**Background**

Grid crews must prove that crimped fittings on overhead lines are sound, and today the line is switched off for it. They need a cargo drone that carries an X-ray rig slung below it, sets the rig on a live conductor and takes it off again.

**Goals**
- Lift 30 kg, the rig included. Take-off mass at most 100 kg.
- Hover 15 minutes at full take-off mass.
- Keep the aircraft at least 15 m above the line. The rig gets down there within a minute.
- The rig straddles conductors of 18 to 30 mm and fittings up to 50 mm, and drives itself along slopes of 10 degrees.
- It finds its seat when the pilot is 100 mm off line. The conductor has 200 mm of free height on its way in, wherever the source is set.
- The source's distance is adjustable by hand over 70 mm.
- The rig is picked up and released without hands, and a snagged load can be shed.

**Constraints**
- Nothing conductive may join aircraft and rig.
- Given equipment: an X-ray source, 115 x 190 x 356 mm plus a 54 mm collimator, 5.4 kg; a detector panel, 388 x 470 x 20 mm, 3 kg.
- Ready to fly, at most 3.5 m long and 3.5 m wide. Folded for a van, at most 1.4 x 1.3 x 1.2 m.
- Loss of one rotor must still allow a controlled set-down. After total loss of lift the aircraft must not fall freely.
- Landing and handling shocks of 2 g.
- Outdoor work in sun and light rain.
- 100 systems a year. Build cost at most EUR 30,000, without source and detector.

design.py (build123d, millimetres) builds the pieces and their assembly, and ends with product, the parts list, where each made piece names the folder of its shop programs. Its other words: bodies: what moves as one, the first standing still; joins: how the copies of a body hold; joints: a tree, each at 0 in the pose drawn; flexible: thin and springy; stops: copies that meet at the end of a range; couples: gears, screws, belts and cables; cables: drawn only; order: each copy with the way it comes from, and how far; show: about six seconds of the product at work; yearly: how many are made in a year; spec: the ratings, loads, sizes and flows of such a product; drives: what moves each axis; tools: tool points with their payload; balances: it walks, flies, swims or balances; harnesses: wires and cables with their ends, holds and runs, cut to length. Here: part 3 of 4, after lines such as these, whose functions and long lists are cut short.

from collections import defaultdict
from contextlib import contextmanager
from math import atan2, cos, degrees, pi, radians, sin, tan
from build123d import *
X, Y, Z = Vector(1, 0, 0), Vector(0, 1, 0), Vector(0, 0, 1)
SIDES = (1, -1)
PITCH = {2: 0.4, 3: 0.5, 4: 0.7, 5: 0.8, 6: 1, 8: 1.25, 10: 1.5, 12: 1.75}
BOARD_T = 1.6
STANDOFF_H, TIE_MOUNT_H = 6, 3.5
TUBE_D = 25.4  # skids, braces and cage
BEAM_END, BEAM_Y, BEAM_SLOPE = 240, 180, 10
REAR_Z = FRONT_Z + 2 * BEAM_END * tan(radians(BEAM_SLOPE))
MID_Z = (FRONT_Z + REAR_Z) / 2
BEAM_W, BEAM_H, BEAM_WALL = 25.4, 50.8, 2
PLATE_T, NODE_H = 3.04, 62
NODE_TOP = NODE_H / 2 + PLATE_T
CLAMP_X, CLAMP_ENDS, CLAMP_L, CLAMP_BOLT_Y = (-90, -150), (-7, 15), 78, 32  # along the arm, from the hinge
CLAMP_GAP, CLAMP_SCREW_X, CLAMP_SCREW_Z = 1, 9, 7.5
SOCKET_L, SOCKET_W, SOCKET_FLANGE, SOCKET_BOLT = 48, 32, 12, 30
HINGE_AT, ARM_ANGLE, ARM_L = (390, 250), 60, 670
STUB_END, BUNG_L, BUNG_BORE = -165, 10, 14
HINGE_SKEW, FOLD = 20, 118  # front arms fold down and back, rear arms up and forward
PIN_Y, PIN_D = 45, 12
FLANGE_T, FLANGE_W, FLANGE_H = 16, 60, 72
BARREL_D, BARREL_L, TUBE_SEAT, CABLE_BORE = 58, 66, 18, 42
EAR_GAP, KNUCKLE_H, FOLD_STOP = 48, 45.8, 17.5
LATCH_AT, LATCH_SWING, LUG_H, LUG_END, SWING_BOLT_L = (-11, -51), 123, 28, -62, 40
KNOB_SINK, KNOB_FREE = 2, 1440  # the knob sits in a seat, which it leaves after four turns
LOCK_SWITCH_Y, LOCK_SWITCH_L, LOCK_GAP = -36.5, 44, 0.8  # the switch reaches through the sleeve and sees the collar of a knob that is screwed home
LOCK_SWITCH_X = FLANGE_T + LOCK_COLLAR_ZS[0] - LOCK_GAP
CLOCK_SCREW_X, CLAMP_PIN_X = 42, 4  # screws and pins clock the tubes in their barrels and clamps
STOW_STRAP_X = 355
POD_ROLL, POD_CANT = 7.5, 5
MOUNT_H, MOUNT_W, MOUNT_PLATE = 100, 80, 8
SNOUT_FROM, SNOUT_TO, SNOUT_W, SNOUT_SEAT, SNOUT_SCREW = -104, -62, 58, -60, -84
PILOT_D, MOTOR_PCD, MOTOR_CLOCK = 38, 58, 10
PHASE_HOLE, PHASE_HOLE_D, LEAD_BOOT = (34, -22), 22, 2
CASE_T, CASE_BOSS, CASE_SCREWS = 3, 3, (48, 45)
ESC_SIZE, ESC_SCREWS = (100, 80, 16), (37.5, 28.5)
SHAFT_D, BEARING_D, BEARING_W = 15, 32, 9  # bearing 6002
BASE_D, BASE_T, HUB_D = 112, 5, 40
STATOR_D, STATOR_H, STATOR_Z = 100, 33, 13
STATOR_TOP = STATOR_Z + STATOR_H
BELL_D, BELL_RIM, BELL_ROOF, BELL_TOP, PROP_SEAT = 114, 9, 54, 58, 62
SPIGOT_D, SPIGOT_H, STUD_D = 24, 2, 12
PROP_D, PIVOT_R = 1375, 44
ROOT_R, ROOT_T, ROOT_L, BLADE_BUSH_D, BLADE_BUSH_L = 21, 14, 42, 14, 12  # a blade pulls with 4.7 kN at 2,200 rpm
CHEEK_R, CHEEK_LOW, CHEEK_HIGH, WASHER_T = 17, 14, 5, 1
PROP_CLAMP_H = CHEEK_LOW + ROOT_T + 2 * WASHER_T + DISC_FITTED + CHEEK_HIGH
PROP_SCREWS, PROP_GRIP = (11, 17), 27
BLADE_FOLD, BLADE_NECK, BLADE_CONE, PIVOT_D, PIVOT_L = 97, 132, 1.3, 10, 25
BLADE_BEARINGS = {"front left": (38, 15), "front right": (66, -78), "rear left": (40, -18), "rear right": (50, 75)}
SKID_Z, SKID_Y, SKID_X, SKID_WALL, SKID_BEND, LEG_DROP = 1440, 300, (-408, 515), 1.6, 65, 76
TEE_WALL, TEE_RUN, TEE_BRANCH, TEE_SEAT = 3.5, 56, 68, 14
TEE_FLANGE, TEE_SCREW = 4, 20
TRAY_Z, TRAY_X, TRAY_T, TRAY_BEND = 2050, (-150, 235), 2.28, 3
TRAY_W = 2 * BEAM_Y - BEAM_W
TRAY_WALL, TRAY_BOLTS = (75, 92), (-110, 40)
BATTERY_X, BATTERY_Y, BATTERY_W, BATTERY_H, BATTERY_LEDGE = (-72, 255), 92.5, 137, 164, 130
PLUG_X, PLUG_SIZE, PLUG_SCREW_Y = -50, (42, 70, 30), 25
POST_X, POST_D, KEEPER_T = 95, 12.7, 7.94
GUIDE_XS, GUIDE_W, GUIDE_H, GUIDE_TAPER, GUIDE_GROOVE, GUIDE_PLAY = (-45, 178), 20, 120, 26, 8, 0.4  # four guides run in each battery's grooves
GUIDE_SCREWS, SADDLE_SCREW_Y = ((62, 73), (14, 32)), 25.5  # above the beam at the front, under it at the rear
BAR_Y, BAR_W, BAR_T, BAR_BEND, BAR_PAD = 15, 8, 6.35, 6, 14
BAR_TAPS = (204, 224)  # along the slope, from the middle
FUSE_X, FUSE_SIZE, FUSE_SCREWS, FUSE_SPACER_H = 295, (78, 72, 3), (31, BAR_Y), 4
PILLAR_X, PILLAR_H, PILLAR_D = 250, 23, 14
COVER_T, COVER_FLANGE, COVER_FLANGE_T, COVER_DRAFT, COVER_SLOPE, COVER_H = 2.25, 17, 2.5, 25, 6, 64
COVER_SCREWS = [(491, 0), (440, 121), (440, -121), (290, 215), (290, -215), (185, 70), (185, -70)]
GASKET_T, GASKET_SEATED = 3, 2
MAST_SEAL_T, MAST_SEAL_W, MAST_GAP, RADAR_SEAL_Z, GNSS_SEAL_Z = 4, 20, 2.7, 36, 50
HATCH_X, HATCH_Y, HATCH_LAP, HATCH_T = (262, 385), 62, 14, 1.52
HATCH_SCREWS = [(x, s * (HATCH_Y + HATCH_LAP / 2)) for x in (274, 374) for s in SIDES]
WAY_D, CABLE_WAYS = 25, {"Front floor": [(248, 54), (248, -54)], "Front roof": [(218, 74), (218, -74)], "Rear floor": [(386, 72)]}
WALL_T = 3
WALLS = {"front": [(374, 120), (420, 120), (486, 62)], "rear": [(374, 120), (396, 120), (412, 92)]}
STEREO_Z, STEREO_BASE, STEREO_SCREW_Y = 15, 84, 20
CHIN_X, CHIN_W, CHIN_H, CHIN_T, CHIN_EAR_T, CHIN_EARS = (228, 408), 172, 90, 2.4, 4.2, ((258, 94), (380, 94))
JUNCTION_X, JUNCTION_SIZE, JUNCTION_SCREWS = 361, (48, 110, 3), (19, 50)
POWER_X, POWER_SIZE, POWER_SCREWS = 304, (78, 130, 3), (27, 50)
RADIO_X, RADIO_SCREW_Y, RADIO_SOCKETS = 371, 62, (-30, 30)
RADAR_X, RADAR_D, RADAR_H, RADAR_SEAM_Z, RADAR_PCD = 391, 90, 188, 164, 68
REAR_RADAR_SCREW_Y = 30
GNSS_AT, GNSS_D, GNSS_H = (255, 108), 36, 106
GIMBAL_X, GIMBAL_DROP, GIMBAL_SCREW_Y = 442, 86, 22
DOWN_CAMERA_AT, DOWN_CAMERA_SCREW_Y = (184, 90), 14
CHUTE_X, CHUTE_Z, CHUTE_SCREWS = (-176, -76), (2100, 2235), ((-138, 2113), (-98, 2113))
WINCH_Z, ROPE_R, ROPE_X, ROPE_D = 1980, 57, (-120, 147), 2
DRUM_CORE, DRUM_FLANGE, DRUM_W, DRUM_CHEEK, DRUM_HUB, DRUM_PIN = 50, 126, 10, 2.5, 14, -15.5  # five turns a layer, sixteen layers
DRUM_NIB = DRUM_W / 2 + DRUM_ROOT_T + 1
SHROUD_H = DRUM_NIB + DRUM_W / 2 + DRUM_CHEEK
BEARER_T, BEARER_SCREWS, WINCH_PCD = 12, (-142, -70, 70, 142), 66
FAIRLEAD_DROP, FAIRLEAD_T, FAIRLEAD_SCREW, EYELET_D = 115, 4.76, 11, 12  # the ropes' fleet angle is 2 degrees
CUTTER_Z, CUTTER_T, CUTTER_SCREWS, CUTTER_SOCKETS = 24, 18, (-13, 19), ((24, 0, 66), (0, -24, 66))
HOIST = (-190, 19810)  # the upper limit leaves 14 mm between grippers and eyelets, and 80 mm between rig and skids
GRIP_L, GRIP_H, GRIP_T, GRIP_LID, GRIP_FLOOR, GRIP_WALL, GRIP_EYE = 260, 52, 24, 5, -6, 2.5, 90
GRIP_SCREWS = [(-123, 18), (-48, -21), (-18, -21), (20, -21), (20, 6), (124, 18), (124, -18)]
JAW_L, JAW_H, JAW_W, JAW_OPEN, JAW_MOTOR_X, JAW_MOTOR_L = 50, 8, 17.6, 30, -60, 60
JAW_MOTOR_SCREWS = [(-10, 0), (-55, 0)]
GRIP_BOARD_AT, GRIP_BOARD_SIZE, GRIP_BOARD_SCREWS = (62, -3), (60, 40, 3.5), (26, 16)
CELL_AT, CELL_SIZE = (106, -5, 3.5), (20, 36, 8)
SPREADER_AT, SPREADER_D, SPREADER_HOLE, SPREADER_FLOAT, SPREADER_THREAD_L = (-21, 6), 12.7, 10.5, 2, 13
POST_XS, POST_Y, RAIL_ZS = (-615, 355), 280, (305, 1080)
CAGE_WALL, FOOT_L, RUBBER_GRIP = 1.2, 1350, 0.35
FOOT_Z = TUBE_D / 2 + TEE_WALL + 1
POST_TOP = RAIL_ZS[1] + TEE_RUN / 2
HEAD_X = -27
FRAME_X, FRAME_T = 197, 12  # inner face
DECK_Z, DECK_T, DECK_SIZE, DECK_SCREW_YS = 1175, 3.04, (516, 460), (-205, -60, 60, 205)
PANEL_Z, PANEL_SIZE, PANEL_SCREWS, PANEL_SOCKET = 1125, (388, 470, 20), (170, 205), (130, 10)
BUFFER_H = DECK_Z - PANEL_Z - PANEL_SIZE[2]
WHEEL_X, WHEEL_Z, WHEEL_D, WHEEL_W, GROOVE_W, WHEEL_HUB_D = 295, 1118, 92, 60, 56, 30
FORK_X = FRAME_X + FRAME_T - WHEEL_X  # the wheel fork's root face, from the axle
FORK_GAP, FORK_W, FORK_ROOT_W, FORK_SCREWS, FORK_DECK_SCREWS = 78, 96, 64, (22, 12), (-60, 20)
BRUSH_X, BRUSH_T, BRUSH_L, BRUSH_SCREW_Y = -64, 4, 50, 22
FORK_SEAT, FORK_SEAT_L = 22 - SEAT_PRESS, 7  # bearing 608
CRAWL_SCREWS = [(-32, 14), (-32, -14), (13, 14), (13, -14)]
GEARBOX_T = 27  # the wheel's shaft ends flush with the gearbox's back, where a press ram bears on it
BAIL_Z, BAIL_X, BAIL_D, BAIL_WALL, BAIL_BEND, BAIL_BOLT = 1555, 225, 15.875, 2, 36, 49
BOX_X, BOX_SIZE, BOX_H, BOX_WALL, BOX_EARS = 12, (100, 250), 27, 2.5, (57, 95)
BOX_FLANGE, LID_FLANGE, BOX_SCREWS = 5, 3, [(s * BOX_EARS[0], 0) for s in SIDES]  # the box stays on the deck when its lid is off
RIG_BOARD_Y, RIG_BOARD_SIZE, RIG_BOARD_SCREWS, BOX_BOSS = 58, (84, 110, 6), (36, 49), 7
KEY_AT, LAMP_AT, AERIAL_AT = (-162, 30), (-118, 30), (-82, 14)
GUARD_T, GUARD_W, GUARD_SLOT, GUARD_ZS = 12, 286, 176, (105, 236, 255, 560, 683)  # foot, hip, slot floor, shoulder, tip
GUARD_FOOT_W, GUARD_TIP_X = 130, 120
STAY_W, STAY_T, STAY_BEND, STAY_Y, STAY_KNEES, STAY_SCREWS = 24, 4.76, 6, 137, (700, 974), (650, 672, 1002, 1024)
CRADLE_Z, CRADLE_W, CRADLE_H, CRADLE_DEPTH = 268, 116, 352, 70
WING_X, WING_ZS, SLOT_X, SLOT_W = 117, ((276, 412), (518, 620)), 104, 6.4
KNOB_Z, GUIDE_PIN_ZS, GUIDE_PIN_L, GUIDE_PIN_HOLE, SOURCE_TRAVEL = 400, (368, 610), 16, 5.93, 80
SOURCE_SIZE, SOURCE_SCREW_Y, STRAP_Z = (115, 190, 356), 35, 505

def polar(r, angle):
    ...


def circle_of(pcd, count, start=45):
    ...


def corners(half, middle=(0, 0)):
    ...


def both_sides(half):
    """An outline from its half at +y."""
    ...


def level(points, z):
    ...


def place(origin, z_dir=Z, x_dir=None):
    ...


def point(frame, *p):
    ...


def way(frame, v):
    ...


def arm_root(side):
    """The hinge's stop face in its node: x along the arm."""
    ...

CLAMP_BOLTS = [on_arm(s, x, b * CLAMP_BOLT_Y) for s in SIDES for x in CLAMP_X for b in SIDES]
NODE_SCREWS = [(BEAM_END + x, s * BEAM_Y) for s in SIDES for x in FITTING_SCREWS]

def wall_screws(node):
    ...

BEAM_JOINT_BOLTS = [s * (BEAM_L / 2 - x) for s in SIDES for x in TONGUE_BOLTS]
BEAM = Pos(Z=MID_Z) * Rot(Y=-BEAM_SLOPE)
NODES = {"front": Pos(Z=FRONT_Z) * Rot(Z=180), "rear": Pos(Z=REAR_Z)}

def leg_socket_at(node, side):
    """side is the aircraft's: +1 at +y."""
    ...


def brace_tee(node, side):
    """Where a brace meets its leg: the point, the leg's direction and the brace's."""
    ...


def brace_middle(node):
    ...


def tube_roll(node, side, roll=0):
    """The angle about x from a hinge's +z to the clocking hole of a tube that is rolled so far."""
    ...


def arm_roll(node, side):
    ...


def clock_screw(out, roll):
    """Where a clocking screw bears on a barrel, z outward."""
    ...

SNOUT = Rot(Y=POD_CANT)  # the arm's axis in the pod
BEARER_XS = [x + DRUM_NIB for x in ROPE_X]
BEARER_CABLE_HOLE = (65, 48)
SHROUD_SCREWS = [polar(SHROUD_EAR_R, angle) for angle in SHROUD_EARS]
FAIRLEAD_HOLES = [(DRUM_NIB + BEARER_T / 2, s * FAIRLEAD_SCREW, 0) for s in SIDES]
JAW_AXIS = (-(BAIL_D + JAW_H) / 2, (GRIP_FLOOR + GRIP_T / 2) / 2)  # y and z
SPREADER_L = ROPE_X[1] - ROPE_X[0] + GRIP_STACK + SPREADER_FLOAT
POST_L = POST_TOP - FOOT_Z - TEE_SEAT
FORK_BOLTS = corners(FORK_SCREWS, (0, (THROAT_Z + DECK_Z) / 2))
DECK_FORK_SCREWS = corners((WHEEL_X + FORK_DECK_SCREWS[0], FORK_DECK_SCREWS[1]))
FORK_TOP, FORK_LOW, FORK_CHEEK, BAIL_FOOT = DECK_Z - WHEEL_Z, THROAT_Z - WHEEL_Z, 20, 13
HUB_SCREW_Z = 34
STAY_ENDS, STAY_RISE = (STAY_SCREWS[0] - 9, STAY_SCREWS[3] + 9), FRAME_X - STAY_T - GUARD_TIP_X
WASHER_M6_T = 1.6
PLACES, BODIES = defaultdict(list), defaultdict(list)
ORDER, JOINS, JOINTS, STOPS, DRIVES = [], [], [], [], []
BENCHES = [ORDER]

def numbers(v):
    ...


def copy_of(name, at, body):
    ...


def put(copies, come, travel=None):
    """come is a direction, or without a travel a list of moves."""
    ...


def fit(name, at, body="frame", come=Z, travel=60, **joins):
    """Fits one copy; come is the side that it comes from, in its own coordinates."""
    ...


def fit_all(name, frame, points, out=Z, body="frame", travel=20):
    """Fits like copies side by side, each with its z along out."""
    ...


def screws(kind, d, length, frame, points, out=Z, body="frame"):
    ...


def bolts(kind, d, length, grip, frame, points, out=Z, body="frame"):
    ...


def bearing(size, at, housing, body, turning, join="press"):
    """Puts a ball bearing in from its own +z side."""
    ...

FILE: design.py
@contextmanager
def aside(name, come, travel=None):
    """What is fitted inside is built on a bench, then brought in as one."""
    BENCHES.append([])
    yield
    steps = BENCHES.pop()
    BENCHES[-1].append({"group": name, "steps": steps})
    put([f"@{name}"], come, travel)


def joint(name, on, at, kind="hinge", moves=None, **more):
    JOINTS.append({"name": name, "type": kind, "on": on, "moves": moves or name, "at": numbers(at.position), "axis": numbers(way(at, Z)), **more})
    return JOINTS[-1]


def drive(name, by, rated, peak, speed, **more):
    DRIVES.append({"joint": name, "by": by, "rated": rated, "peak": peak, "speed": speed, **more})


TRAY = Pos(Z=TRAY_Z)
FLOORS = {node: at * Pos(Z=-NODE_H / 2) for node, at in NODES.items()}  # upper faces
UNDERSIDES = {node: at * Pos(Z=-NODE_TOP) for node, at in NODES.items()}
ROOFS = {node: at * Pos(Z=NODE_TOP) for node, at in NODES.items()}
ARMS = {"front left": ("front", 1), "front right": ("front", -1), "rear left": ("rear", -1), "rear right": ("rear", 1)}
WINCH = place((0, ROPE_R, WINCH_Z), X, Y)
ROPE_TOP = WINCH_Z - FAIRLEAD_DROP - FAIRLEAD_T
HEAD = Pos(X=HEAD_X)
DECK = HEAD * Pos(Z=DECK_Z)
GRIPPERS = {end: place((x, 0, BAIL_Z), -X, -Y) for end, x in zip(NODES, ROPE_X)}
CRAWLERS = {"front": HEAD * Rot(Z=180) * Pos(WHEEL_X, 0, WHEEL_Z), "rear": HEAD * Pos(WHEEL_X, 0, WHEEL_Z)}
CRAWL_MOTORS = {end: at * place((0, s * FORK_W / 2, 0), Y * s, X) for (end, at), s in zip(CRAWLERS.items(), (-1, 1))}


def hinge_at(arm):
    node, side = ARMS[arm]
    skew = HINGE_SKEW if node == "rear" else -HINGE_SKEW
    return NODES[node] * arm_root(side) * Rot(X=skew if side > 0 else 180 - skew)


def pod_at(arm, deck="upper"):
    node, side = ARMS[arm]
    return NODES[node] * arm_root(side) * Pos(X=ARM_L) * Rot(X=side * POD_ROLL) * Rot(Y=-POD_CANT) * Rot(X=0 if deck == "upper" else 180)


def rotor_angle(arm, deck):
    along = way(pod_at(arm, deck).inverse(), (*polar(1, BLADE_BEARINGS[arm][deck == "lower"]), 0))
    return degrees(atan2(along.Y, along.X))


def node_plate(name, at):
    plate = fit(name, at)
    if name in CABLE_WAYS:
        JOINS.extend([grommet, plate, "snap"] for grommet in fit_all("Grommet", at, level(CABLE_WAYS[name], 0)))


def board_on_standoffs(name, face, half):
    fit_all("Standoff", face, level(corners(half), 0))
    fit(name, face * Pos(Z=STANDOFF_H), travel=30)
    screws("Cap", 3, 6, face, level(corners(half), STANDOFF_H + BOARD_T))


def tee(at, run, branch, tubes, body):
    halves = [place(at, run.cross(branch), run) * Rot(Y=turn) for turn in (0, 180)]
    for half in halves:
        this = fit("Tee half", half, body, travel=30)
        JOINS.extend([this, tube, "clamp"] for tube in tubes)
    for half in halves:
        fit("Tapping screw", half * Pos(TEE_SCREW, TEE_SCREW, CLAMP_GAP / 2 + TEE_FLANGE), body, travel=45)


def build_battery_bay():
    fit("Battery tray", TRAY)
    for s in SIDES:
        beam = Pos(Y=s * BEAM_Y) * BEAM
        with aside(f"{'right' if s > 0 else 'left'} beam", Y * s, 60):
            fit("Side beam", beam)
            for end in (Rot(Y=180), Rot()):
                at = Pos(0, s * BEAM_Y, MID_Z) * end * Pos(BEAM_END, 0, REAR_Z - MID_Z)
                fit("Corner fitting", at, come=way(BEAM, X), travel=80)
            bolts("Button", 6, 35, BEAM_W, beam, [(x, s * BEAM_W / 2, 0) for x in BEAM_JOINT_BOLTS if x < 0], Y * s)
        inner = s * (BEAM_W / 2 + TRAY_T)
        bolts("Button", 6, 35, BEAM_W + TRAY_T, beam, [(x, -inner, 0) for x in BEAM_JOINT_BOLTS if x > 0], -Y * s)
        fit_all("Beam spacer", beam, [(x, -s * BEAM_W / 2, 0) for x in TRAY_BOLTS], Y * s, travel=40)
        fit_all("Large washer M6", beam, [(x, s * BEAM_W / 2, 0) for x in TRAY_BOLTS], Y * s)
        bolts("Button", 6, 40, BEAM_W + TRAY_T + WASHER_M6_T, beam, [(x, -inner, 0) for x in TRAY_BOLTS], -Y * s)
        for x, zs in zip(GUIDE_XS, GUIDE_SCREWS):
            wall = TRAY * Pos(x, s * (TRAY_W / 2 - TRAY_T)) * Rot(Z=90 + 90 * s)
            fit("Battery guide", wall, travel=120)
            fit_all("Short tapping screw", wall, [(0, -TRAY_T, z) for z in zs], -Y)
        socket = TRAY * Pos(PLUG_X, s * BATTERY_Y)
        fit("Battery socket", socket)
        screws("Button", 5, 12, socket, [(0, b * PLUG_SCREW_Y, -TRAY_T) for b in SIDES], -Z)
    fit("Battery post", TRAY * Pos(X=POST_X))
    fit("Battery keeper", TRAY * Pos(POST_X, 0, -TRAY_T - KEEPER_T), come=-Z)  # takes the post's pull to the batteries' runners
    screws("Button", 8, 25, TRAY, [(POST_X, 0, -TRAY_T - KEEPER_T)], -Z)


def build_winch():
    front, rear = (WINCH * Pos(Z=x) for x in BEARER_XS)
    drums = []

    def drum(x, come):
        drums.append(fit("Winch drum", WINCH * Pos(Z=x), "winch", come, 110))
        fit("Drum pin", WINCH * place((-13, 0, x + DRUM_PIN), X), "winch", travel=40, press=drums[-1])
        rope = copy_of("Wound rope", WINCH * Pos(Z=x), "winch")
        BENCHES[-1].append({"put": [rope], "in_place": "wound"})
        JOINS.append([rope, drums[-1], "linked"])

    def bearer(at):
        JOINS.append([bearing(6002, at * place((0, 0, BEARING_W), -Z), fit("Winch bearer", at), "frame", "winch"), shaft, "press"])

    def shroud(at, travel):
        fit("Drum shroud", at * Pos(Z=-SHROUD_H), come=-Z, travel=travel)
        screws("Button", 4, 30, at, level(SHROUD_SCREWS, -SHROUD_H), -Z)

    with aside("winch unit", -Z, 120):
        shaft = fit("Winch shaft", WINCH, "winch")
        drum(ROPE_X[1], Z)
        with aside("rear bearer", X, 90):
            bearer(rear)
            unit = [copy_of("Winch actuator", rear * Pos(Z=BEARER_T), "frame"), copy_of("Winch output", rear * Pos(Z=BEARER_T), "winch")]
            put(unit, X, 60)
            screws("Cap", 4, 16, rear, level(circle_of(WINCH_PCD, 4), 4), -Z)
        shroud(rear, 320)
        with aside("front bearer", -X, 90):
            bearer(front)
        drum(ROPE_X[0], -Z)
        shroud(front, 60)
        for end, x in zip(NODES, ROPE_X):
            at = Pos(x, 0, ROPE_TOP)
            with aside(f"{end} fairlead", -Z, 30):
                fit("Rope eyelet", at * Pos(Z=FAIRLEAD_T), glue=fit("Fairlead", at))
            screws("Button", 5, 12, at, FAIRLEAD_HOLES, -Z)
            fit("Rope cutter", at * Pos(Z=CUTTER_Z), come=-X)
            screws("Button", 4, 30, at, [(DRUM_NIB - CUTTER_T, y, CUTTER_Z) for y in CUTTER_SCREWS], -X)
    screws("Button", 5, 12, TRAY, [(x + BEARER_T / 2, y, 0) for x in BEARER_XS for y in BEARER_SCREWS])
    joint("winch", "frame", WINCH * Pos(Z=BEARER_XS[1]), range=[int(degrees(mm / ROPE_R)) for mm in HOIST])
    drive("winch", unit, 28, 56, round(degrees(800 / ROPE_R)), brake=True)
    return drums[::-1]


def build_floor(node):
    top, under = FLOORS[node], UNDERSIDES[node]
    with aside(f"{node} floor", -Z, 80):
        node_plate(f"{node.title()} floor", under)
        fit_all("Busbar pillar", top, [(PILLAR_X, s * BAR_Y, 0) for s in SIDES])
        screws("Button", 4, 12, under, [(PILLAR_X, s * BAR_Y, 0) for s in SIDES], -Z)
        board_on_standoffs("Junction board", top * Pos(X=JUNCTION_X), JUNCTION_SCREWS)
    screws("Button", 6, 16, under, level(NODE_SCREWS, 0), -Z)
    eyes = NODES[node] * Pos(WALLS[node][-1][0] - WALL_T, 0, STEREO_Z)
    with aside(f"{node} wall", Z, 80):
        fit("Nose wall" if node == "front" else "Tail wall", top)
        fit("Stereo camera", eyes, come=-X)
        screws("Button", 3, 8, eyes, [(WALL_T, s * STEREO_SCREW_Y, 0) for s in SIDES], X)
    fit_all("Tapping screw", under, level(wall_screws(node), 0), -Z)


BARS = {pole: Pos(0, s * BAR_Y, MID_Z - NODE_H / 2 + PILLAR_H + BAR_T / 2) for pole, s in zip("+-", SIDES)}
BAR_TOP = PILLAR_H + BAR_T - NODE_H / 2  # in a node


def bar_tap(pole, k):
    """A tapped hole on a busbar's front slope."""
    return BARS[pole] * Rot(Y=-BEAM_SLOPE) * Pos(-BAR_TAPS[k], 0, BAR_T / 2)


def build_busbars():
    for at in BARS.values():
        put([copy_of("Busbar", at, "frame")], Z, 150)
    for node in NODES.values():
        screws("Cap", 4, 16, node, [(PILLAR_X, s * BAR_Y, BAR_TOP) for s in SIDES])
        pads = Pos(point(node, FUSE_X, 0, BAR_TOP))
        fit_all("Contact spacer", pads, level(corners(FUSE_SCREWS), 0))
        fit("Fuse board", pads * Pos(Z=FUSE_SPACER_H))
        screws("Button", 5, 12, pads, level(corners(FUSE_SCREWS), FUSE_SPACER_H + BOARD_T))
    for x in GUIDE_XS:
        fit("Busbar saddle", TRAY * Pos(X=x), travel=140)
        fit_all("Tapping screw", TRAY, [(x, s * SADDLE_SCREW_Y, -TRAY_T) for s in SIDES], -Z)


def screw_supply_rings():
    """Terminal screws are drawn down on the bar, without the thickness of their rings."""
    fit_all("Button screw M6x8", Pos(), [bar_tap(pole, k).position for pole in BARS for k in (0, 1)], way(BEAM, Z), travel=200)


def build_arm_root(arm):
    node, side = ARMS[arm]
    root, hinge = NODES[node] * arm_root(side), hinge_at(arm)
    halves = [root * Pos(X=x) * Rot(X=turn) for x in CLAMP_X for turn in (0, 180)]
    eye, knob = hinge * Pos(*LATCH_AT), hinge * place((FLANGE_T, LATCH_AT[1], 0), X)
    with aside(f"{arm} root", Z, 80):
        fork = fit("Hinge fork", hinge)
        stub = fit("Stub tube", root * place((-TUBE_SEAT, 0, 0), -X, Z), glue=fork)
        fit("Button screw M4x6", hinge * clock_screw(-X, tube_roll(node, side)), travel=10)
        fit("Lock switch", hinge * place((LOCK_SWITCH_X, LOCK_SWITCH_Y, 0), -X), travel=70)
        fit("Swing bolt", eye, f"{arm} latch", -Y, 40)
        fit("Latch pin", eye * Pos(Z=-LUG_H / 2), press=fork)
        clamps = [fit("Root clamp", half, clamp=stub) for half in halves]
        for half in halves:
            fit("Cap screw M4x16", half * Pos(CLAMP_SCREW_X, CLAMP_BOLT_Y, CLAMP_SCREW_Z), travel=45)
        for half, clamp in zip(halves[:2], clamps):
            fit("Clamp pin", half * Pos(CLAMP_PIN_X, 0, NODE_H / 2 - 8), travel=12, press=clamp)
    joint(f"{arm} latch", "frame", eye, range=[-LATCH_SWING, 0], after={f"{arm} knob": KNOB_FREE})
    joint(f"{arm} knob", f"{arm} latch", knob, "screw", pitch=PITCH[8], range=[0, 3960], comes_out=True)

def build_roof(node):
    top = ROOFS[node]
    with aside(f"{node} roof", Z, 80):
        node_plate(f"{node.title()} roof", top * Pos(Z=-PLATE_T))
        if node == "front":
            fit("Radar seal", top * Pos(RADAR_X, 0, RADAR_SEAL_Z), travel=RADAR_H, glue=fit("Front radar", top * Pos(X=RADAR_X)))
            screws("Button", 4, 12, top * Pos(X=RADAR_X), level(circle_of(RADAR_PCD, 3, 0), -PLATE_T), -Z)
            for s in SIDES:
                mast = top * Pos(GNSS_AT[0], s * GNSS_AT[1]) * Rot(Z=-90 * s)
                fit("Antenna seal", mast * Pos(Z=GNSS_SEAL_Z), travel=GNSS_H, glue=fit("Satellite antenna", mast))
            screws("Button", 6, 16, top, level(both_sides([GNSS_AT]), -PLATE_T), -Z)
    screws("Button", 6, 16, top, level(NODE_SCREWS, 0))
    for s in SIDES:
        fit("Leg socket", leg_socket_at(node, s), come=-Z)
    screws("Cap", 6, 80, top, level(CLAMP_BOLTS, 0))


def build_motor(arm, deck):
    rotor, face = f"{arm} {deck} rotor", pod_at(arm, deck) * Pos(Z=MOUNT_H / 2)
    turning = face * Rot(Z=rotor_angle(arm, deck))
    with aside(f"{arm} {deck} spindle", way(face, Z), 40):
        base = fit("Motor base", face, arm)
        lower = bearing(6002, face * place((0, 0, BEARING_W), -Z), base, arm, rotor, "glue")
        fit("Bearing spacer", face * Pos(Z=BEARING_W), rotor)
        upper = bearing(6002, face * Pos(Z=STATOR_TOP - BEARING_W), base, arm, rotor, "glue")
        shaft = fit("Motor shaft", face, rotor, -Z, 100)
        JOINS.extend([ring, shaft, "press"] for ring in (lower, upper))
    screws("Cap", 5, 12, face, level(circle_of(MOTOR_PCD, 4, MOTOR_CLOCK), BASE_T), Z, arm)
    stator = fit("Motor stator", face * Pos(Z=STATOR_Z), arm, travel=90, glue=base)
    fit("Rotor collar", face * Pos(Z=STATOR_TOP), rotor)
    with aside(f"{arm} {deck} bell", way(face, Z), 90):
        magnets = fit("Magnet ring", turning * Pos(Z=STATOR_Z), rotor, -Z, glue=fit("Motor bell", turning, rotor))
    fit("Lock nut M12", turning * Pos(Z=PROP_SEAT + SPIGOT_H), rotor)
    joint(rotor, arm, face * Pos(Z=STATOR_TOP / 2))
    drive(rotor, [stator, magnets], 8, 16, 15000)  # the speed without load; 95 kg hover at 1,660 rpm and 7.6 N m, and 2,200 rpm lift 168 kg


def build_propeller(arm, deck):
    """Both rotors of a pod turn the same way about their own z, so against each other."""
    rotor, spin = f"{arm} {deck} rotor", ARMS[arm][1]
    hub = pod_at(arm, deck) * Rot(Z=rotor_angle(arm, deck)) * Pos(Z=MOUNT_H / 2 + PROP_SEAT)
    hand = "ccw" if (spin > 0) == (deck == "upper") else "cw"
    with aside(f"{arm} {deck} propeller", way(hub, Z), 50):
        fit("Blade clamp", hub, rotor)
        for letter, turn in (("A", 0), ("B", 180)):
            pivot, body = hub * Rot(Z=turn) * Pos(PIVOT_R, 0, CHEEK_LOW + WASHER_T + ROOT_T / 2), f"{arm} {deck} blade {letter}"
            washer = fit("Blade washer", pivot * Pos(Z=-ROOT_T / 2 - WASHER_T), rotor, X)
            with aside(body, way(pivot, X), 60):
                at = pivot * Rot(X=0 if deck == "upper" else 180)
                core = fit(f"Spar {hand}", at, body)
                skin = fit(f"Blade {hand}", at, body, overmould=core)
                fit("Blade bush", pivot * Pos(Z=-BLADE_BUSH_L / 2), body, travel=20, press=core)
            fit("Blade washer", pivot * Pos(Z=ROOT_T / 2), rotor, Y)
            fit("Disc spring", pivot * Pos(Z=ROOT_T / 2 + WASHER_T), rotor, Y)  # it sets the blade's friction
            joint(body, rotor, pivot, range=[-BLADE_FOLD, BLADE_FOLD], holds_by=[washer, skin])
        fit_all("Blade bolt", hub, [(s * PIVOT_R, 0, PROP_CLAMP_H) for s in SIDES], Z, rotor, 40)
    screws("Cap", 5, 35, hub, level(corners(PROP_SCREWS), PROP_GRIP), Z, rotor)


def stowed(arm, bearing_off):
    """Joint values that fold an arm's blades together and point them so far off the arm, away from the body."""
    pose = {}
    for deck, s in (("upper", 1), ("lower", -1)):
        pose[f"{arm} {deck} rotor"] = round(90 + s * ARMS[arm][1] * bearing_off - rotor_angle(arm, deck))
        pose |= {f"{arm} {deck} blade A": 90, f"{arm} {deck} blade B": -90}
    return pose


def ready_to_fold(arm):
    """The rear arm folds first, over the front one; then the front arm folds under it.

    Folded, a rear arm lies on its stop past centre; the front arm is lowered by hand, and its stow strap ties it to the rear arm.
    """
    node, hand = arm.split()
    other = stowed(f"front {hand}", 180) if node == "rear" else ready_to_fold(f"rear {hand}") | {f"rear {hand} fold": FOLD}
    return other | stowed(arm, 14) | {f"{arm} knob": KNOB_FREE, f"{arm} latch": -90}


def build_arm(arm):
    hinge, pod, n = hinge_at(arm), pod_at(arm), list(ARMS).index(arm) + 1
    pin, latch = hinge * Pos(Y=PIN_Y) * Rot(X=0 if ARMS[arm][1] > 0 else 180), hinge * place((FLANGE_T, LATCH_AT[1], 0), X)
    with aside(f"{arm} arm", way(hinge, X), 80):
        sleeve = fit("Hinge sleeve", hinge, arm)
        for s in SIDES:
            fit("Flanged bush", pin * place((0, 0, s * KNUCKLE_H / 2), Z * s), arm, travel=30, press=sleeve)
        tube = fit("Arm tube", pod * SNOUT * place((TUBE_SEAT - ARM_L, 0, 0), X, Y), arm, glue=sleeve)
        fit("Button screw M4x6", hinge * clock_screw(X, arm_roll(*ARMS[arm])), arm, travel=10)
        fit("Motor mount", pod, arm, way(SNOUT, X), glue=tube)
        for s in SIDES:
            screws("Button", 4, 8, pod * SNOUT, [(SNOUT_SCREW, s * SNOUT_W / 2, 0)], Y * s, arm)
        for deck in ("upper", "lower"):
            build_motor(arm, deck)
    fit("Hinge pin", pin * Pos(Z=FLANGE_H / 2), travel=95)
    fit("Lock nut M10", pin * place((0, 0, -FLANGE_H / 2), -Z), travel=25)
    with aside(f"{arm} knob", way(hinge, X), 25):
        knob = fit("Latch knob", latch, f"{arm} knob")
        fit("Lock collar", latch, f"{arm} knob", -Z, 20, glue=knob)
    fit("Cable bung", hinge * place((STUB_END, 0, 0), X), come=-Z, travel=15, press=f"Stub tube-{n}")
    fit("Cable bung", pod * SNOUT * place((SNOUT_SEAT, 0, 0), -X), arm, -Z, 30, press=tube)
    if ARMS[arm][0] == "front":
        strap = copy_of("Stow strap", hinge * place((STOW_STRAP_X, 0, 0), X), arm)
        ORDER.append({"put": [strap], "in_place": "tied"})
        JOINS.append([strap, tube, "tie"])
    joint(f"{arm} fold", "frame", hinge * Pos(Y=PIN_Y), moves=arm, range=[0, FOLD], after=ready_to_fold(arm), holds_by=[knob, sleeve])
    STOPS.extend({"joint": f"{arm} fold", "at": at, "between": [sleeve, f"Hinge fork-{n}"]} for at in (0, FOLD))


def case_at(arm, deck):
    """A controller's case: z points away from the mount, y away from its own motor."""
    return pod_at(arm, deck) * place((0, MOUNT_W / 2, 0), Y, X)


def build_controller(arm, deck):
    case = case_at(arm, deck)
    board = case * Pos(Z=-CASE_BOSS) * Rot(X=180)
    with aside(f"{arm} {deck} controller", way(case, Z), 50):
        fit("Thermal pad", board * Pos(0, -19, -CASE_BOSS), arm, glue=fit("Controller case", case, arm))
        fit("Motor controller", board, arm)
        screws("Button", 3, 8, board, level(corners(ESC_SCREWS), BOARD_T), Z, arm)
    screws("Button", 4, 12, case, level(corners(CASE_SCREWS), CASE_T), Z, arm)


def build_chin():
    under = UNDERSIDES["front"]
    board_on_standoffs("Distribution board", under * Pos(X=POWER_X) * Rot(X=180), POWER_SCREWS)
    radio = under * Pos(X=RADIO_X) * Rot(X=180)
    fit("Radio", radio)
    screws("Button", 3, 10, radio, [(0, s * RADIO_SCREW_Y, 7) for s in SIDES])
    gimbal = under * Pos(GIMBAL_X, 0, -GIMBAL_DROP)
    unit = [copy_of("Gimbal yoke", gimbal, "frame"), copy_of("Gimbal camera", gimbal, "camera")]
    put(unit, -Z, 40)
    screws("Button", 4, 12, FLOORS["front"], [(GIMBAL_X, s * GIMBAL_SCREW_Y, 0) for s in SIDES])
    joint("camera tilt", "frame", gimbal * place((0, 0, 0), Y), moves="camera", range=[0, 90])
    drive("camera tilt", unit, 0.05, 0.15, 120)
    fit("Down camera", under * Pos(*DOWN_CAMERA_AT), come=-Z)
    screws("Button", 4, 12, FLOORS["front"] * Pos(*DOWN_CAMERA_AT), [(0, s * DOWN_CAMERA_SCREW_Y, 0) for s in SIDES])


def close_chin():
    fit("Chin cover", UNDERSIDES["front"], come=-Z, travel=150)
    screws("Button", 3, 8, UNDERSIDES["front"], level(both_sides(CHIN_EARS), -CHIN_EAR_T), -Z)


def build_landing_gear():
    skids = {s: fit(name, Pos(Z=SKID_Z), come=-Z, travel=80) for s, name in zip(SIDES, ("Right skid", "Left skid"))}
    for node in NODES:
        for s in SIDES:
            bolts("Button", 5, 40, SOCKET_W, leg_socket_at(node, s), [(SOCKET_W / 2, 0, -SOCKET_BOLT)], X)
        brace = fit(f"{node.title()} brace", Pos(brace_middle(node)), come=X)
        for s in SIDES:
            tee(*brace_tee(node, s), (skids[s], brace), "frame")
    fit("Rear radar", Pos(brace_middle("rear")), come=-Z)
    fit_all("Brace spacer", Pos(brace_middle("rear")), [(0, s * REAR_RADAR_SCREW_Y, -TUBE_D / 2) for s in SIDES], travel=40)
    screws("Button", 5, 35, Pos(brace_middle("rear")), [(0, s * REAR_RADAR_SCREW_Y, TUBE_D / 2) for s in SIDES])


def build_parachute():
    fit("Parachute", Pos(Z=CHUTE_Z[0]), travel=120)
    for s in SIDES:
        screws("Button", 5, 12, Pos(), [(x, s * TRAY_W / 2, z) for x, z in CHUTE_SCREWS], Y * s)


def close_aircraft():
    for node, gasket, cover, thickness, holes in (("front", "Cover gasket", "Nose cover", COVER_FLANGE_T, COVER_SCREWS), ("rear", "Hatch gasket", "Tail hatch", HATCH_T, HATCH_SCREWS)):
        fit(gasket, ROOFS[node], travel=200)
        fit(cover, ROOFS[node] * Pos(Z=GASKET_SEATED), travel=200)
        screws("Button", 3, 8, ROOFS[node], level(holes, GASKET_SEATED + thickness))
    for s in SIDES:
        fit("Battery", TRAY * Pos(Y=s * BATTERY_Y), travel=180)
    fit("Battery keeper", TRAY * Pos(POST_X, 0, BATTERY_LEDGE))
    fit("Battery knob", TRAY * Pos(POST_X, 0, BATTERY_LEDGE + KEEPER_T))


def build_crawler(end):
    """The wheel hides the back of the motor's bearing, so that one is pressed on the shaft first. Then the gearbox's face pushes its outer ring home, with the anvil under both rings of the far bearing."""
    axle, wheel, motor = CRAWLERS[end], f"{end} wheel", CRAWL_MOTORS[end]
    hub = motor * Pos(Z=-FORK_W / 2)
    with aside(f"{end} crawler", way(axle, X), 60):
        fork = fit("Wheel fork", axle, "rig")
        far = bearing(608, motor * place((0, 0, FORK_SEAT_L - FORK_W), -Z), fork, "rig", wheel)
        with aside(f"{end} tyred hub", way(axle, X), 70):
            fit("Wheel tyre", hub, wheel, glue=fit("Wheel hub", hub, wheel))
        with aside(f"{wheel} drive", way(motor, Z), 110):
            near = bearing(608, motor * Pos(Z=-FORK_SEAT_L), fork, "rig", wheel)
            unit = [copy_of("Crawler motor", motor, "rig"), copy_of("Crawler shaft", motor, wheel)]
            put(unit, way(motor, Z), 110)
        JOINS.extend([ring, unit[1], "press"] for ring in (near, far))  # a push fit
        screws("Cap", 4, 35, motor, level(CRAWL_SCREWS, GEARBOX_T), Z, "rig")
        screws("Set", 4, 8, hub, [(11, 0, HUB_SCREW_Z)], X, wheel)
        fit("Bonding brush", axle * Pos(BRUSH_X, 0, FORK_LOW), "rig", -Z)
        screws("Button", 4, 12, axle, [(BRUSH_X, s * BRUSH_SCREW_Y, FORK_LOW - BRUSH_T) for s in SIDES], -Z, "rig")
    screws("Button", 5, 20, axle, [(FORK_X - FRAME_T, y, z - WHEEL_Z) for y, z in FORK_BOLTS], -X, "rig")
    joint(wheel, "rig", hub)
    drive(wheel, unit, 1.5, 3, 360, brake=True)  # the worm locks itself


def build_source():
    floor, pins_at = HEAD * Pos(Z=CRADLE_Z), [Vector(s * SLOT_X, 0, z) for z in GUIDE_PIN_ZS for s in SIDES]
    with aside("source unit", -Z, 80):
        guard = fit("Source guard", HEAD * Rot(X=90), "rig")
        with aside("cradle", Y, 200):
            cradle = fit("Source cradle", floor, "source")
            fit("Xray source", floor, "source", travel=370)
            screws("Button", 6, 12, floor, [(0, s * SOURCE_SCREW_Y, -TRAY_T) for s in SIDES], -Z, "source")
            strap = copy_of("Source strap", HEAD * Pos(Z=STRAP_Z), "source")
            BENCHES[-1].append({"put": [strap], "in_place": "tied"})
            JOINS.append([strap, cradle, "tie"])  # it goes round the source too, and shuts by hook and loop
        fit_all("Guide washer", HEAD * Pos(Y=GUIDE_PIN_L - GUARD_T / 2 - WASHER_M6_T), pins_at, Y, "rig")
        pins = fit_all("Guide pin", HEAD * Pos(Y=GUIDE_PIN_L - GUARD_T / 2), pins_at, Y, "rig", 30)
        JOINS.extend([pin, guard, "press"] for pin in pins)
        fit_all("Lock nut M5", HEAD * Pos(Y=-GUARD_T / 2), pins_at, -Y, "rig")
        knobs = fit_all("Slide knob", HEAD, [(s * SLOT_X, GUARD_T / 2 + TRAY_T, KNOB_Z) for s in SIDES], Y, "rig")
        for s, at in zip(SIDES, (place((GUARD_TIP_X, 0, 0), X, Z), place((-FRAME_X, STAY_Y, sum(STAY_ENDS)), X, -Z))):
            fit("Guard stay", HEAD * at, "rig", Z * s)
            screws("Button", 5, 20, HEAD, [(s * (GUARD_TIP_X + STAY_T), 0, z) for z in STAY_SCREWS[:2]], X * s, "rig")
    for s in SIDES:
        bolts("Button", 5, 25, FRAME_T + STAY_T, HEAD, [(s * (FRAME_X - STAY_T), STAY_Y, z) for z in STAY_SCREWS[2:]], -X * s, "rig")
    joint("source slide", "rig", floor, "slide", "source", range=[0, SOURCE_TRAVEL], holds_by=[knobs[0], cradle])
    STOPS.extend({"joint": "source slide", "at": at, "between": [cradle, other]} for at, other in ((0, knobs[0]), (SOURCE_TRAVEL, pins[0])))


def build_deck():
    top, box = DECK * Pos(Z=DECK_T), DECK * Pos(X=BOX_X)
    board = box * Pos(0, RIG_BOARD_Y, BOX_WALL - BOX_H + BOX_BOSS)
    with aside("deck unit", Z, 90):
        tub = fit("Control box", box, "rig")
        fit("Rig controller", board, "rig")
        screws("Cap", 3, 6, board, level(corners(RIG_BOARD_SCREWS), BOARD_T), Z, "rig")
        fit("Rig battery", box * Pos(0, -62, BOX_WALL - BOX_H), "rig", glue=tub)  # on hook-and-loop tape
        fit("Deck", DECK, "rig")
        screws("Button", 4, 8, box, level(BOX_SCREWS, DECK_T), Z, "rig")
        for name, at in (("Key switch", KEY_AT), ("Warning lamp", LAMP_AT), ("Rig aerial", AERIAL_AT)):
            fit(name, top * Pos(*at), "rig")
        fit_all("Panel nut", DECK, level([KEY_AT, LAMP_AT, AERIAL_AT], 0), -Z, "rig")
    screws("Button", 5, 16, top, [(s * (FRAME_X + FRAME_T / 2), y, 0) for s in SIDES for y in DECK_SCREW_YS], Z, "rig")
    screws("Button", 4, 12, top, level(DECK_FORK_SCREWS, 0), Z, "rig")


def rail_at(side, z):
    return place((POST_XS[0] + TEE_SEAT, side * POST_Y, z), X, Y * side)


def build_head():
    with aside("front frame", -X, 60):
        fit("Head frame", HEAD * place((-FRAME_X - FRAME_T, 0, 0), X, Y), "rig")
        build_crawler("front")
    with aside("rear frame", X, 60):
        fit("Head frame", HEAD * place((FRAME_X, 0, 0), X, Y), "rig")
        build_crawler("rear")
    build_source()
    build_deck()
    fit("Bail", HEAD * Pos(Z=BAIL_Z), "rig", travel=80)
    bolts("Cap", 5, 75, FORK_ROOT_W, HEAD, [(s * BAIL_X, -FORK_ROOT_W / 2, WHEEL_Z + BAIL_BOLT) for s in SIDES], -Y, "rig")


def close_head():
    with aside("detector", [(0, 0, -27), (0, -600, 0)]):
        fit("Detector panel", HEAD * Pos(Z=PANEL_Z), "rig")
        fit_all("Panel buffer", DECK, level(corners(PANEL_SCREWS), -BUFFER_H), Z, "rig")
    screws("Button", 6, 10, DECK, level(corners(PANEL_SCREWS), DECK_T), Z, "rig")
    fit("Box lid", DECK * Pos(BOX_X, 0, DECK_T) * Rot(X=180), "rig", -Z)
    screws("Button", 4, 12, DECK, level(corners(BOX_EARS, (BOX_X, 0)), DECK_T + LID_FLANGE), Z, "rig")


def build_cage():
    posts = {(x, s): fit("Cage post", Pos(x, s * POST_Y, POST_TOP - POST_L), "cage", Y * s) for x in POST_XS for s in SIDES}
    low_rails, top_rails = ({s: fit("Cage rail", rail_at(s, z), "cage", X) for s in SIDES} for z in RAIL_ZS)
    for z, rails in zip(RAIL_ZS, (low_rails, top_rails)):
        for (x, s), post in posts.items():
            inward = 1 if x < 0 else -1
            tee((x, s * POST_Y, z), Z * s * inward, X * inward, (post, rails[s]), "cage")
    middle = sum(POST_XS) / 2
    upright = fit("Cage upright", Pos(middle, -POST_Y, RAIL_ZS[0] + TEE_SEAT), "cage", -Y)
    for z, rails, s in zip(RAIL_ZS, (low_rails, top_rails), SIDES):
        tee((middle, -POST_Y, z), X * s, Z * s, (rails[-1], upright), "cage")
    for x in POST_XS:
        foot = fit("Cage foot", place((x, -FOOT_L / 2, FOOT_Z), Y, X), "cage", X)
        for s in SIDES:
            tee((x, s * POST_Y, FOOT_Z), Y, Z, (foot, posts[x, s]), "cage")
            fit("Foot cap", place((x, s * FOOT_L / 2, FOOT_Z), Y * s), "cage", press=foot)
            fit("Post plug", Pos(x, s * POST_Y, POST_TOP), "cage", press=posts[x, s])


def build_gripper(end):
    at, body, jaw = GRIPPERS[end], f"{end} gripper", f"{end} jaw"
    motor, board = at * Pos(JAW_MOTOR_X, *JAW_AXIS), at * Pos(*GRIP_BOARD_AT, GRIP_FLOOR)
    hook = copy_of("Gripper hook", at, body)
    put([hook], [(-40, 0, 0), (0, 0, 60)])
    with aside(f"{jaw} drive", -X, 40):
        unit = [copy_of("Jaw motor", motor, body), copy_of("Jaw shaft", motor, jaw)]
        put(unit, -X, 40)
        bar = fit("Gripper jaw", motor * Pos(X=JAW_OPEN), jaw, X, 20)
    screws("Cap", 2, 10, motor, level(JAW_MOTOR_SCREWS, -GRIP_T / 2 - JAW_AXIS[1]), -Z, body)
    put([copy_of("Gripper board", board, body)], [numbers(way(at, 3 * Y)), numbers(way(at, 40 * Z))])
    screws("Cap", 2, 6, board, level(corners(GRIP_BOARD_SCREWS), BOARD_T), Z, body)
    fit("Gripper cell", at * Pos(CELL_AT), body)
    fit("Gripper lid", at * Pos(Z=GRIP_T / 2), body)
    screws("Button", 3, 16, at, level(GRIP_SCREWS, GRIP_T / 2 + GRIP_LID), Z, body)
    joint(f"{end} rope", "frame", place((at.position.X, 0, ROPE_TOP), -Z), "cord", body, range=list(HOIST))
    joint(jaw, body, motor * place((0, 0, 0), -X), "slide", range=[0, JAW_OPEN])
    STOPS.extend({"joint": jaw, "at": stroke, "between": [bar, other]} for stroke, other in ((0, hook), (JAW_OPEN, unit[0])))
    drive(jaw, unit, 80, 120, 6, brake=True)  # the lead screw locks itself; under 15 kg the jaw slides with 75 N


def build_grippers():
    spreader = GRIPPERS["rear"] * Pos(*SPREADER_AT, -GRIP_T / 2)
    build_gripper("rear")
    fit("Spreader", spreader, "rear gripper", travel=35)
    build_gripper("front")
    for z, out in ((0, -Z), (SPREADER_L, Z)):
        fit_all("Large washer M6", spreader, [(0, 0, z)], out, "rear gripper")
        screws("Button", 6, 12, spreader, [Z * z + out * WASHER_M6_T], out, "rear gripper")


# Wiring

HARNESSES = []
# free lengths between the ends and holds of each harness, run by run
FREE_LENGTHS = {
    **{f"{arm} {name}": lengths for arm in ARMS for name, lengths in (("lock", [90, 110]), ("upper phases", [82]), ("lower phases", [82]))},
    **{f"{arm} arm": [120, 825, 66, 95, 85, 59, 95, 85] if node == "front" else [120, 825, 59, 95, 85, 66, 95, 85] for arm, (node, _) in ARMS.items()},
    **{f"{end} {name}": lengths for end in NODES for name, lengths in (("stay bond", [115]), ("cell", [50]), ("jaw", [175]))},
    "right battery red": [205], "right battery black": [180], "left battery red": [175], "left battery black": [205], "right battery data": [250], "left battery data": [265],
    "avionics feed": [155], "flight supply": [230], "front trunk": [150], "rear trunk": [245, 270, 120, 155, 160], "winch": [170, 130, 185, 195], "front cutter": [41, 120, 125, 90, 300],
    "rear cutter": [175], "radio": [105], "gimbal": [110], "down camera": [55, 200], "front radar": [65], "front eyes": [125], "rear eyes": [65], "left antenna": [60],
    "right antenna": [55], "parachute": [175], "rear radar": [290, 125, 125, 240], "front crawler": [230, 19.5, 55], "rear crawler": [200, 19.6, 55], "key switch": [85, 110], "lamp": [155],
    "rig battery": [60], "aerial": [175], "trigger": [360, 145, 185, 120, 230, 19.5, 55], "detector": [150],
}
PLUG_LABEL = "a printed sleeve with the socket's number"
CAN_PAIR = [("CANH", "white", 0.05), ("CANL", "blue", 0.05)]
BACKUP_LINE = [("BACKUP", "grey", 0.02)]


def nearest(name, frame):
    return f"{name}-{1 + min(range(len(PLACES[name])), key=lambda k: (PLACES[name][k].position - frame.position).length)}"


def via(frame, *points):
    return [numbers(point(frame, *p)) for p in points]


def plug(board, frame, ref):
    return {"board": nearest(board, frame), "ref": ref, "keyed": PLUG_LABEL}


def terminal(on, by, frame, at, out, row=Y, **more):
    return {"on": on if on[-1].isdigit() else nearest(on, frame), "by": by, "at": via(frame, at)[0], "out": numbers(way(frame, out)), "row": numbers(way(frame, row)), **more}


def hold(frame, at, along, **holder):
    return {**holder, "at": via(frame, at)[0], "along": numbers(way(frame, along))}


def tied(on, frame, at, up, along, d, body="frame"):
    """Sticks a tie mount on a face, and gives the hold for a cable of that diameter."""
    mount = frame * place(at, up, along)
    return hold(mount, (0, 0, TIE_MOUNT_H + d / 2 + 0.1), X, tie=fit("Tie mount", mount, body, travel=10, glue=on))


def harness(name, after, ends, holds, runs, **contents):
    """runs: the cover, then the ends, holds and points on the way."""
    lengths = iter(FREE_LENGTHS.get(name, ()))
    runs = [{"via": [v for stop in stops[:-1] for v in ([stop, next(lengths, 0)] if isinstance(stop, str) else [stop])] + stops[-1:], **({"cover": cover} if cover else {})} for cover, *stops in runs]
    HARNESSES.append({"name": name, "after": after, "ends": ends, "holds": holds, "runs": runs, **contents})


def lead(name, after, start, stops, end, cores, size="AWG26 silicone", cover="twisted", cable=None):
    """A harness without branches; cores: net, colour and amps, pin by pin. With a cable, they lie in its jacket up to where that is stripped."""
    ends, holds, route = {"a": start, "b": end}, {}, []
    for k, stop in enumerate(stops):
        if isinstance(stop, dict):
            kept, key = (ends, "strip") if stop.get("by") == "strip" else (holds, f"hold {k}")
            kept[key], stop = stop, key
        route.append(stop)
    bare = "strip" if "strip" in ends else "a"
    contents = {"wires": [[net, f"{bare}.{pin}", f"b.{pin}", f"{size} {colour}", amps] for pin, (net, colour, amps) in enumerate(cores, 1)]}
    if cable:
        inside = {"to": bare, "cores": [[net, str(pin), str(pin), colour, amps] for pin, (net, colour, amps) in enumerate(cores, 1)]} if cores else {"to": "b"}
        cover, contents["cables"] = None, [cable | {"from": "a"} | inside]
    harness(name, after, ends, holds, [[cover, "a", *route, "b"]], **contents)


def supply(rail, amps):
    return [(rail, "red", amps), ("GND", "black", amps)]


def xt_supply(rail, amps):
    """XT30 and XT90 plugs have minus on pin 1 and plus on pin 2."""
    return supply(rail, amps)[::-1]


def wire_arm_lock(arm):
    (node, s), hinge = ARMS[arm], hinge_at(arm)
    switch = terminal("Lock switch", "lead", hinge, (LOCK_SWITCH_X - LOCK_SWITCH_L, LOCK_SWITCH_Y, 0), -X, Z)
    stops = [tied(f"{node.title()} floor-1", FLOORS[node], (386, s * 134, 0), Z, (-0.3, -s, 0), 2.4), *via(NODES[node], (366, s * 70, -6))]
    lead(f"{arm} lock", stops[0]["tie"], switch, stops, plug("Junction board", hinge, "J4" if s > 0 else "J5"), [*supply("+12V_LOCK", 0.02), (f"SENSE{1 + (s < 0)}", "yellow", 0.01)])


def wire_arm(arm):
    """The harness has plugs at both ends. It is drawn through the open tubes, and the slit bungs are pushed in after it."""
    node, s = ARMS[arm]
    root, pod, mouth = NODES[node], pod_at(arm), hinge_at(arm) * Pos(STUB_END + BUNG_L / 2)
    ends, bungs = {"hub": plug("Junction board", mouth, "J2" if s > 0 else "J3")}, [nearest("Cable bung", at) for at in (mouth, pod)]
    holds = {"root": hold(mouth, (0, 0, 0), X, by=bungs[0], after=bungs[0]), "pod": hold(pod * SNOUT, (SNOUT_SEAT - BUNG_L / 2, 0, 0), X, by=bungs[1], after=bungs[1])}
    runs, wires = [["twisted", "hub", *via(root, (338, s * 50, 2), (300, s * 78, -10)), "root"], ["braid", "root", "pod"]], []
    for k, deck in enumerate(("upper", "lower")):
        own, fuse = pod_at(arm, deck), k + (1 if arm.endswith("right") else 3)
        ends |= {deck: plug("Motor controller", case_at(arm, deck), "J1"), f"{deck} bus": plug("Motor controller", case_at(arm, deck), "J3"), f"{deck} fuse": plug("Fuse board", mouth, f"J{fuse}")}
        runs += [[None, f"{deck} fuse", "root"], [None, "pod", *via(own, (-20, -20, 14)), deck], ["twisted", "pod", *via(own, (-34, 0, 26)), f"{deck} bus"]]
        wires += [[net, f"{deck} fuse.{pin}", f"{deck}.{pin}", f"AWG10 silicone {colour}", amps] for pin, (net, colour, amps) in enumerate(xt_supply(f"+52V_{fuse}>+52V", 29), 1)]
        wires += [[net, f"hub.{3 * k + pin}", f"{deck} bus.{pin}", f"AWG28 silicone {colour}", amps] for pin, (net, colour, amps) in enumerate(CAN_PAIR + BACKUP_LINE, 1)]
        coils = terminal("Motor stator", "lead", own * Pos(Z=MOUNT_H / 2), (*PHASE_HOLE, -LEAD_BOOT), -Z, X)
        lead(f"{arm} {deck} phases", coils["on"], coils, via(own, (46, -24, 20)), plug("Motor controller", case_at(arm, deck), "J2"),
             [("A", "red", 30), ("B", "yellow", 30), ("C", "blue", 30)], "AWG12 silicone", None)
    harness(f"{arm} arm", nearest("Latch knob", mouth), ends, holds, runs, wires=wires)


def bar_ring(pole, k, out):
    return terminal(f"Busbar-{1 + (pole == '-')}", "ring M6", bar_tap(pole, k), (0, 0, 0), out, Z)


def wire_supply():
    """No lug lies over the other pole: the near bar's points outward, and the far bar's lies along that bar, with its lead arching over the near one."""
    nose = NODES["front"]
    for s, hand in zip(SIDES, ("right", "left")):
        socket = TRAY * Pos(PLUG_X, s * BATTERY_Y)
        for pole, b, core in zip("+-", SIDES, supply("+52V", 116)):
            start = terminal("Battery socket", "lead", socket, (-PLUG_SIZE[0] / 2, 14 * b, 17), -X)
            if b == s:
                stops, end = via(bar_tap(pole, 1), (0, s * 42, 6)), bar_ring(pole, 1, Y * s)
            else:
                stops, end = via(TRAY, (-118, s * 22, 27 + 6 * s)) + via(bar_tap(pole, 0), (42, 0, 8)), bar_ring(pole, 0, X)
            lead(f"{hand} battery {core[1]}", "Busbar-2", start, stops, end, [core], "AWG4 silicone", None)
    lead("avionics feed", "Distribution board-1", plug("Fuse board", nose * Pos(FUSE_X), "J5"), via(nose, (256, -68, -4), (248, -54, -32), (270, -48, -82)), plug("Distribution board", nose, "J1"),
         xt_supply("+52V_5>+52V", 9), "AWG16 silicone")

def wire_avionics():
    nose, tail, chin, roof = NODES["front"], NODES["rear"], UNDERSIDES["front"], ROOFS["front"]
    trunk_ties = [tied("Rear floor-1", UNDERSIDES["rear"], (290, 70, 0), -Z, -X, 4.6), *[tied("Battery tray-1", TRAY, (x, y, -TRAY_T), -Z, -X, 4.6) for x, y in ((70, 150), (-40, 128))],
                  tied("Front floor-1", FLOORS["front"], (180, -96, 0), Z, (1, 0.4, 0), 4.6)]
    winch_ties = [*[tied("Battery tray-1", TRAY, (x, y, -TRAY_T), -Z, -X, 6.2) for x, y in ((90, 141), (-28, 108))], tied("Front floor-1", chin, (185, -72, 0), -Z, (0.8, 0.6, 0), 6.2)]
    cutter_ties = [tied("Winch bearer-2", WINCH, (-26, -84, BEARER_XS[0] + BEARER_T), Z, (0.3, 1, 0), 2.6), tied("Winch bearer-2", WINCH, (38, 8, BEARER_XS[0] + BEARER_T), Z, (0.3, 1, 0), 2.6),
                   *[tied("Battery tray-1", TRAY, (x, 44, -TRAY_T), -Z, X, 2.6) for x in (-20, 65)]]
    camera_tie = tied("Front floor-1", chin, (205, 26, 0), -Z, X, 2.8)
    after, y, z = camera_tie["tie"], ROPE_R + BEARER_CABLE_HOLE[0], WINCH_Z + BEARER_CABLE_HOLE[1]
    front, rear = (x + BEARER_T / 2 for x in BEARER_XS)
    locks = [("LOCK1", "yellow", 0.01), ("LOCK2", "green", 0.01)]
    lead("flight supply", after, plug("Distribution board", nose, "J3"), via(nose, (268, 46, -72), (248, 54, -32), (218, 70, 32), (220, 52, 66)), plug("Flight controller", nose, "J1"),
         supply("+12V", 2.2) + CAN_PAIR, "AWG22 silicone")
    lead("front trunk", after, plug("Junction board", nose * Pos(JUNCTION_X), "J1"), via(nose, (334, 4, 25), (300, 20, 72)), plug("Flight controller", nose, "J2"),
         supply("+12V", 1.1) + CAN_PAIR + locks + BACKUP_LINE, "AWG22 silicone")
    stops = [*via(tail, (352, 20, 14), (378, 62, 0), (382, 70, -33), (350, 70, -58)), trunk_ties[0], [262, 90, 2058], [rear, y + 4, z], *trunk_ties[1:3], [front, y + 4, z], trunk_ties[3],
             *via(nose, (218, -74, 32), (222, -50, 66))]
    lead("rear trunk", after, plug("Junction board", tail * Pos(JUNCTION_X), "J1"), stops, plug("Flight controller", nose, "J3"),
         supply("+12V", 0.8) + CAN_PAIR + [("LOCK1>LOCK3", "yellow", 0.01), ("LOCK2>LOCK4", "green", 0.01)] + BACKUP_LINE, "AWG24 silicone", "braid")
    stops = [[rear, y - 4, z], *winch_ties[:2], [front, y - 4, z], winch_ties[2], *via(chin, (CHIN_X[0], -28, -8), (266, -26, -52))]
    lead("winch", after, terminal("Winch actuator", "lead", WINCH, (44, 0, rear + 56), X), stops, plug("Distribution board", nose, "J2"), supply("+52V_WINCH", 7.7) + CAN_PAIR, "AWG18 silicone", "braid")
    actuator = WINCH * Pos(Z=BEARER_XS[1] + BEARER_T)
    ways = [*cutter_ties, [rear - 40, y + 2, z - 5], [rear, y, z - 5], *via(actuator, (52, 24, 70), (30, 4, 92))], via(actuator, (-12, -92, -6), (0, -56, 70), (0, -32, 92))
    for end, x, socket, stops in zip(NODES, ROPE_X, CUTTER_SOCKETS, ways):
        lead(f"{end} cutter", after, terminal("Rope cutter", "lead", Pos(x, 0, ROPE_TOP + CUTTER_Z), (0, CUTTER_SCREWS[1] + 6, 0), Y, X), stops,
             terminal("Winch actuator", "Micro-Fit 2", actuator, socket, Z, X, keyed=PLUG_LABEL), supply("CUT", 1), "AWG24 silicone")
    for s, hand, ref in zip(SIDES, ("right", "left"), ("J7", "J8")):
        start = terminal("Battery socket", "lead", TRAY * Pos(PLUG_X, s * BATTERY_Y), (-PLUG_SIZE[0] / 2, 0, 25), -X)
        lead(f"{hand} battery data", after, start, via(nose, (186, -s * 84, 16), (214, -s * 74, 32), (214, -s * 40, 66)), plug("Flight controller", nose, ref), CAN_PAIR)
    radio = chin * Pos(X=RADIO_X) * Rot(X=180)
    lead("radio", after, terminal("Radio", "lead", radio, (0, 0, 26), Z), via(chin, (340, 20, -52)), plug("Distribution board", nose, "J4"), supply("+12V>+12V_3", 1.6) + CAN_PAIR, "AWG22 silicone")
    video = supply("+12V", 0.4) + [("VIDEO+", "white", 0.05), ("VIDEO-", "green", 0.05)]
    lead("gimbal", after, terminal("Gimbal yoke", "lead", chin, (GIMBAL_X - 8, -38, -7), -Y, X), via(chin, (CHIN_X[1], -58, -8), (396, -50, -35)),
         terminal("Radio", "JST GH 4", radio, (0, RADIO_SOCKETS[1], 26), Z, keyed=PLUG_LABEL), video)
    lead("down camera", after, terminal("Down camera", "lead", chin, (DOWN_CAMERA_AT[0], DOWN_CAMERA_AT[1] - 22, -10), -Y, X), [camera_tie, *via(chin, (CHIN_X[0], 24, -8), (300, 14, -45))],
         terminal("Radio", "JST GH 4", radio, (0, RADIO_SOCKETS[0], 26), Z), video)
    lead("front radar", after, terminal("Front radar", "JST GH 4", roof, (RADAR_X, 0, 0), -Z), [], plug("Junction board", nose * Pos(JUNCTION_X), "J6"), supply("+12V_RADAR", 0.85) + CAN_PAIR)
    for node, at in NODES.items():
        eyes = at * Pos(WALLS[node][-1][0] - WALL_T, 0, STEREO_Z)
        lead(f"{node} eyes", f"@{node} wall", terminal("Stereo camera", "JST GH 4", eyes, (-18, 0, 4), -X), [], plug("Junction board", eyes, "J7"), supply("+12V_EYES", 0.17) + CAN_PAIR)
    for s, hand, ref in zip(SIDES, ("left", "right"), ("J4", "J5")):
        mast = roof * Pos(GNSS_AT[0], s * GNSS_AT[1]) * Rot(Z=-90 * s)
        lead(f"{hand} antenna", after, terminal("Satellite antenna", "JST GH 4", mast, (GNSS_D / 2, 0, 36), X), [], plug("Flight controller", nose, ref), supply("+12V_AUX", 0.1) + CAN_PAIR)
    lead("parachute", after, terminal("Parachute", "lead", Pos(), (-150, -80, CHUTE_Z[0]), -Z), via(nose, (180, 80, 12), (218, 80, 32), (230, 62, 62)), plug("Flight controller", nose, "J6"),
         supply("+12V_AUX", 0.1) + CAN_PAIR)


def wire_rear_radar():
    tee_at, leg, _ = brace_tee("rear", 1)
    off = (X - leg * leg.X).normalized() * (TUBE_D / 2 + 2)
    ties = [hold(Pos(tee_at + off), -leg * up, -leg, tie="Right skid-1") for up in (90, 210, 330)]
    stops = [*via(Pos(tee_at), (45, -50, -10)), *ties, *via(NODES["rear"], (392, 90, -70), (391, 74, -33), (382, 50, 2))]
    lead("rear radar", "Rear radar-1", terminal("Rear radar", "lead", Pos(brace_middle("rear")), (0, 70, -68), Y, X), stops,
         plug("Junction board", Pos(tee_at), "J6"), supply("+12V_RADAR", 0.6) + CAN_PAIR, cover="braid")


def box_entry(side, y):
    """Points through a notch of the control box and over to its board."""
    return via(DECK * Pos(X=BOX_X), (side * 66, y, -5), (side * 46, y, -5), (side * 26, y, 10))


def stripped_entry(side, y, d):
    """A screened cable is tied under the deck, and its jacket ends in the box's notch; the screen's drain wire is its GND core."""
    return [tied("Deck-1", DECK, (BOX_X + side * 69.5, y, 0), -Z, -X * side, d, "rig"),
            hold(DECK, (BOX_X + side * BOX_SIZE[0] / 2, y, -TIE_MOUNT_H - d / 2 - 0.1), -X * side, by="strip", body="rig"), box_entry(side, y)[-1]]
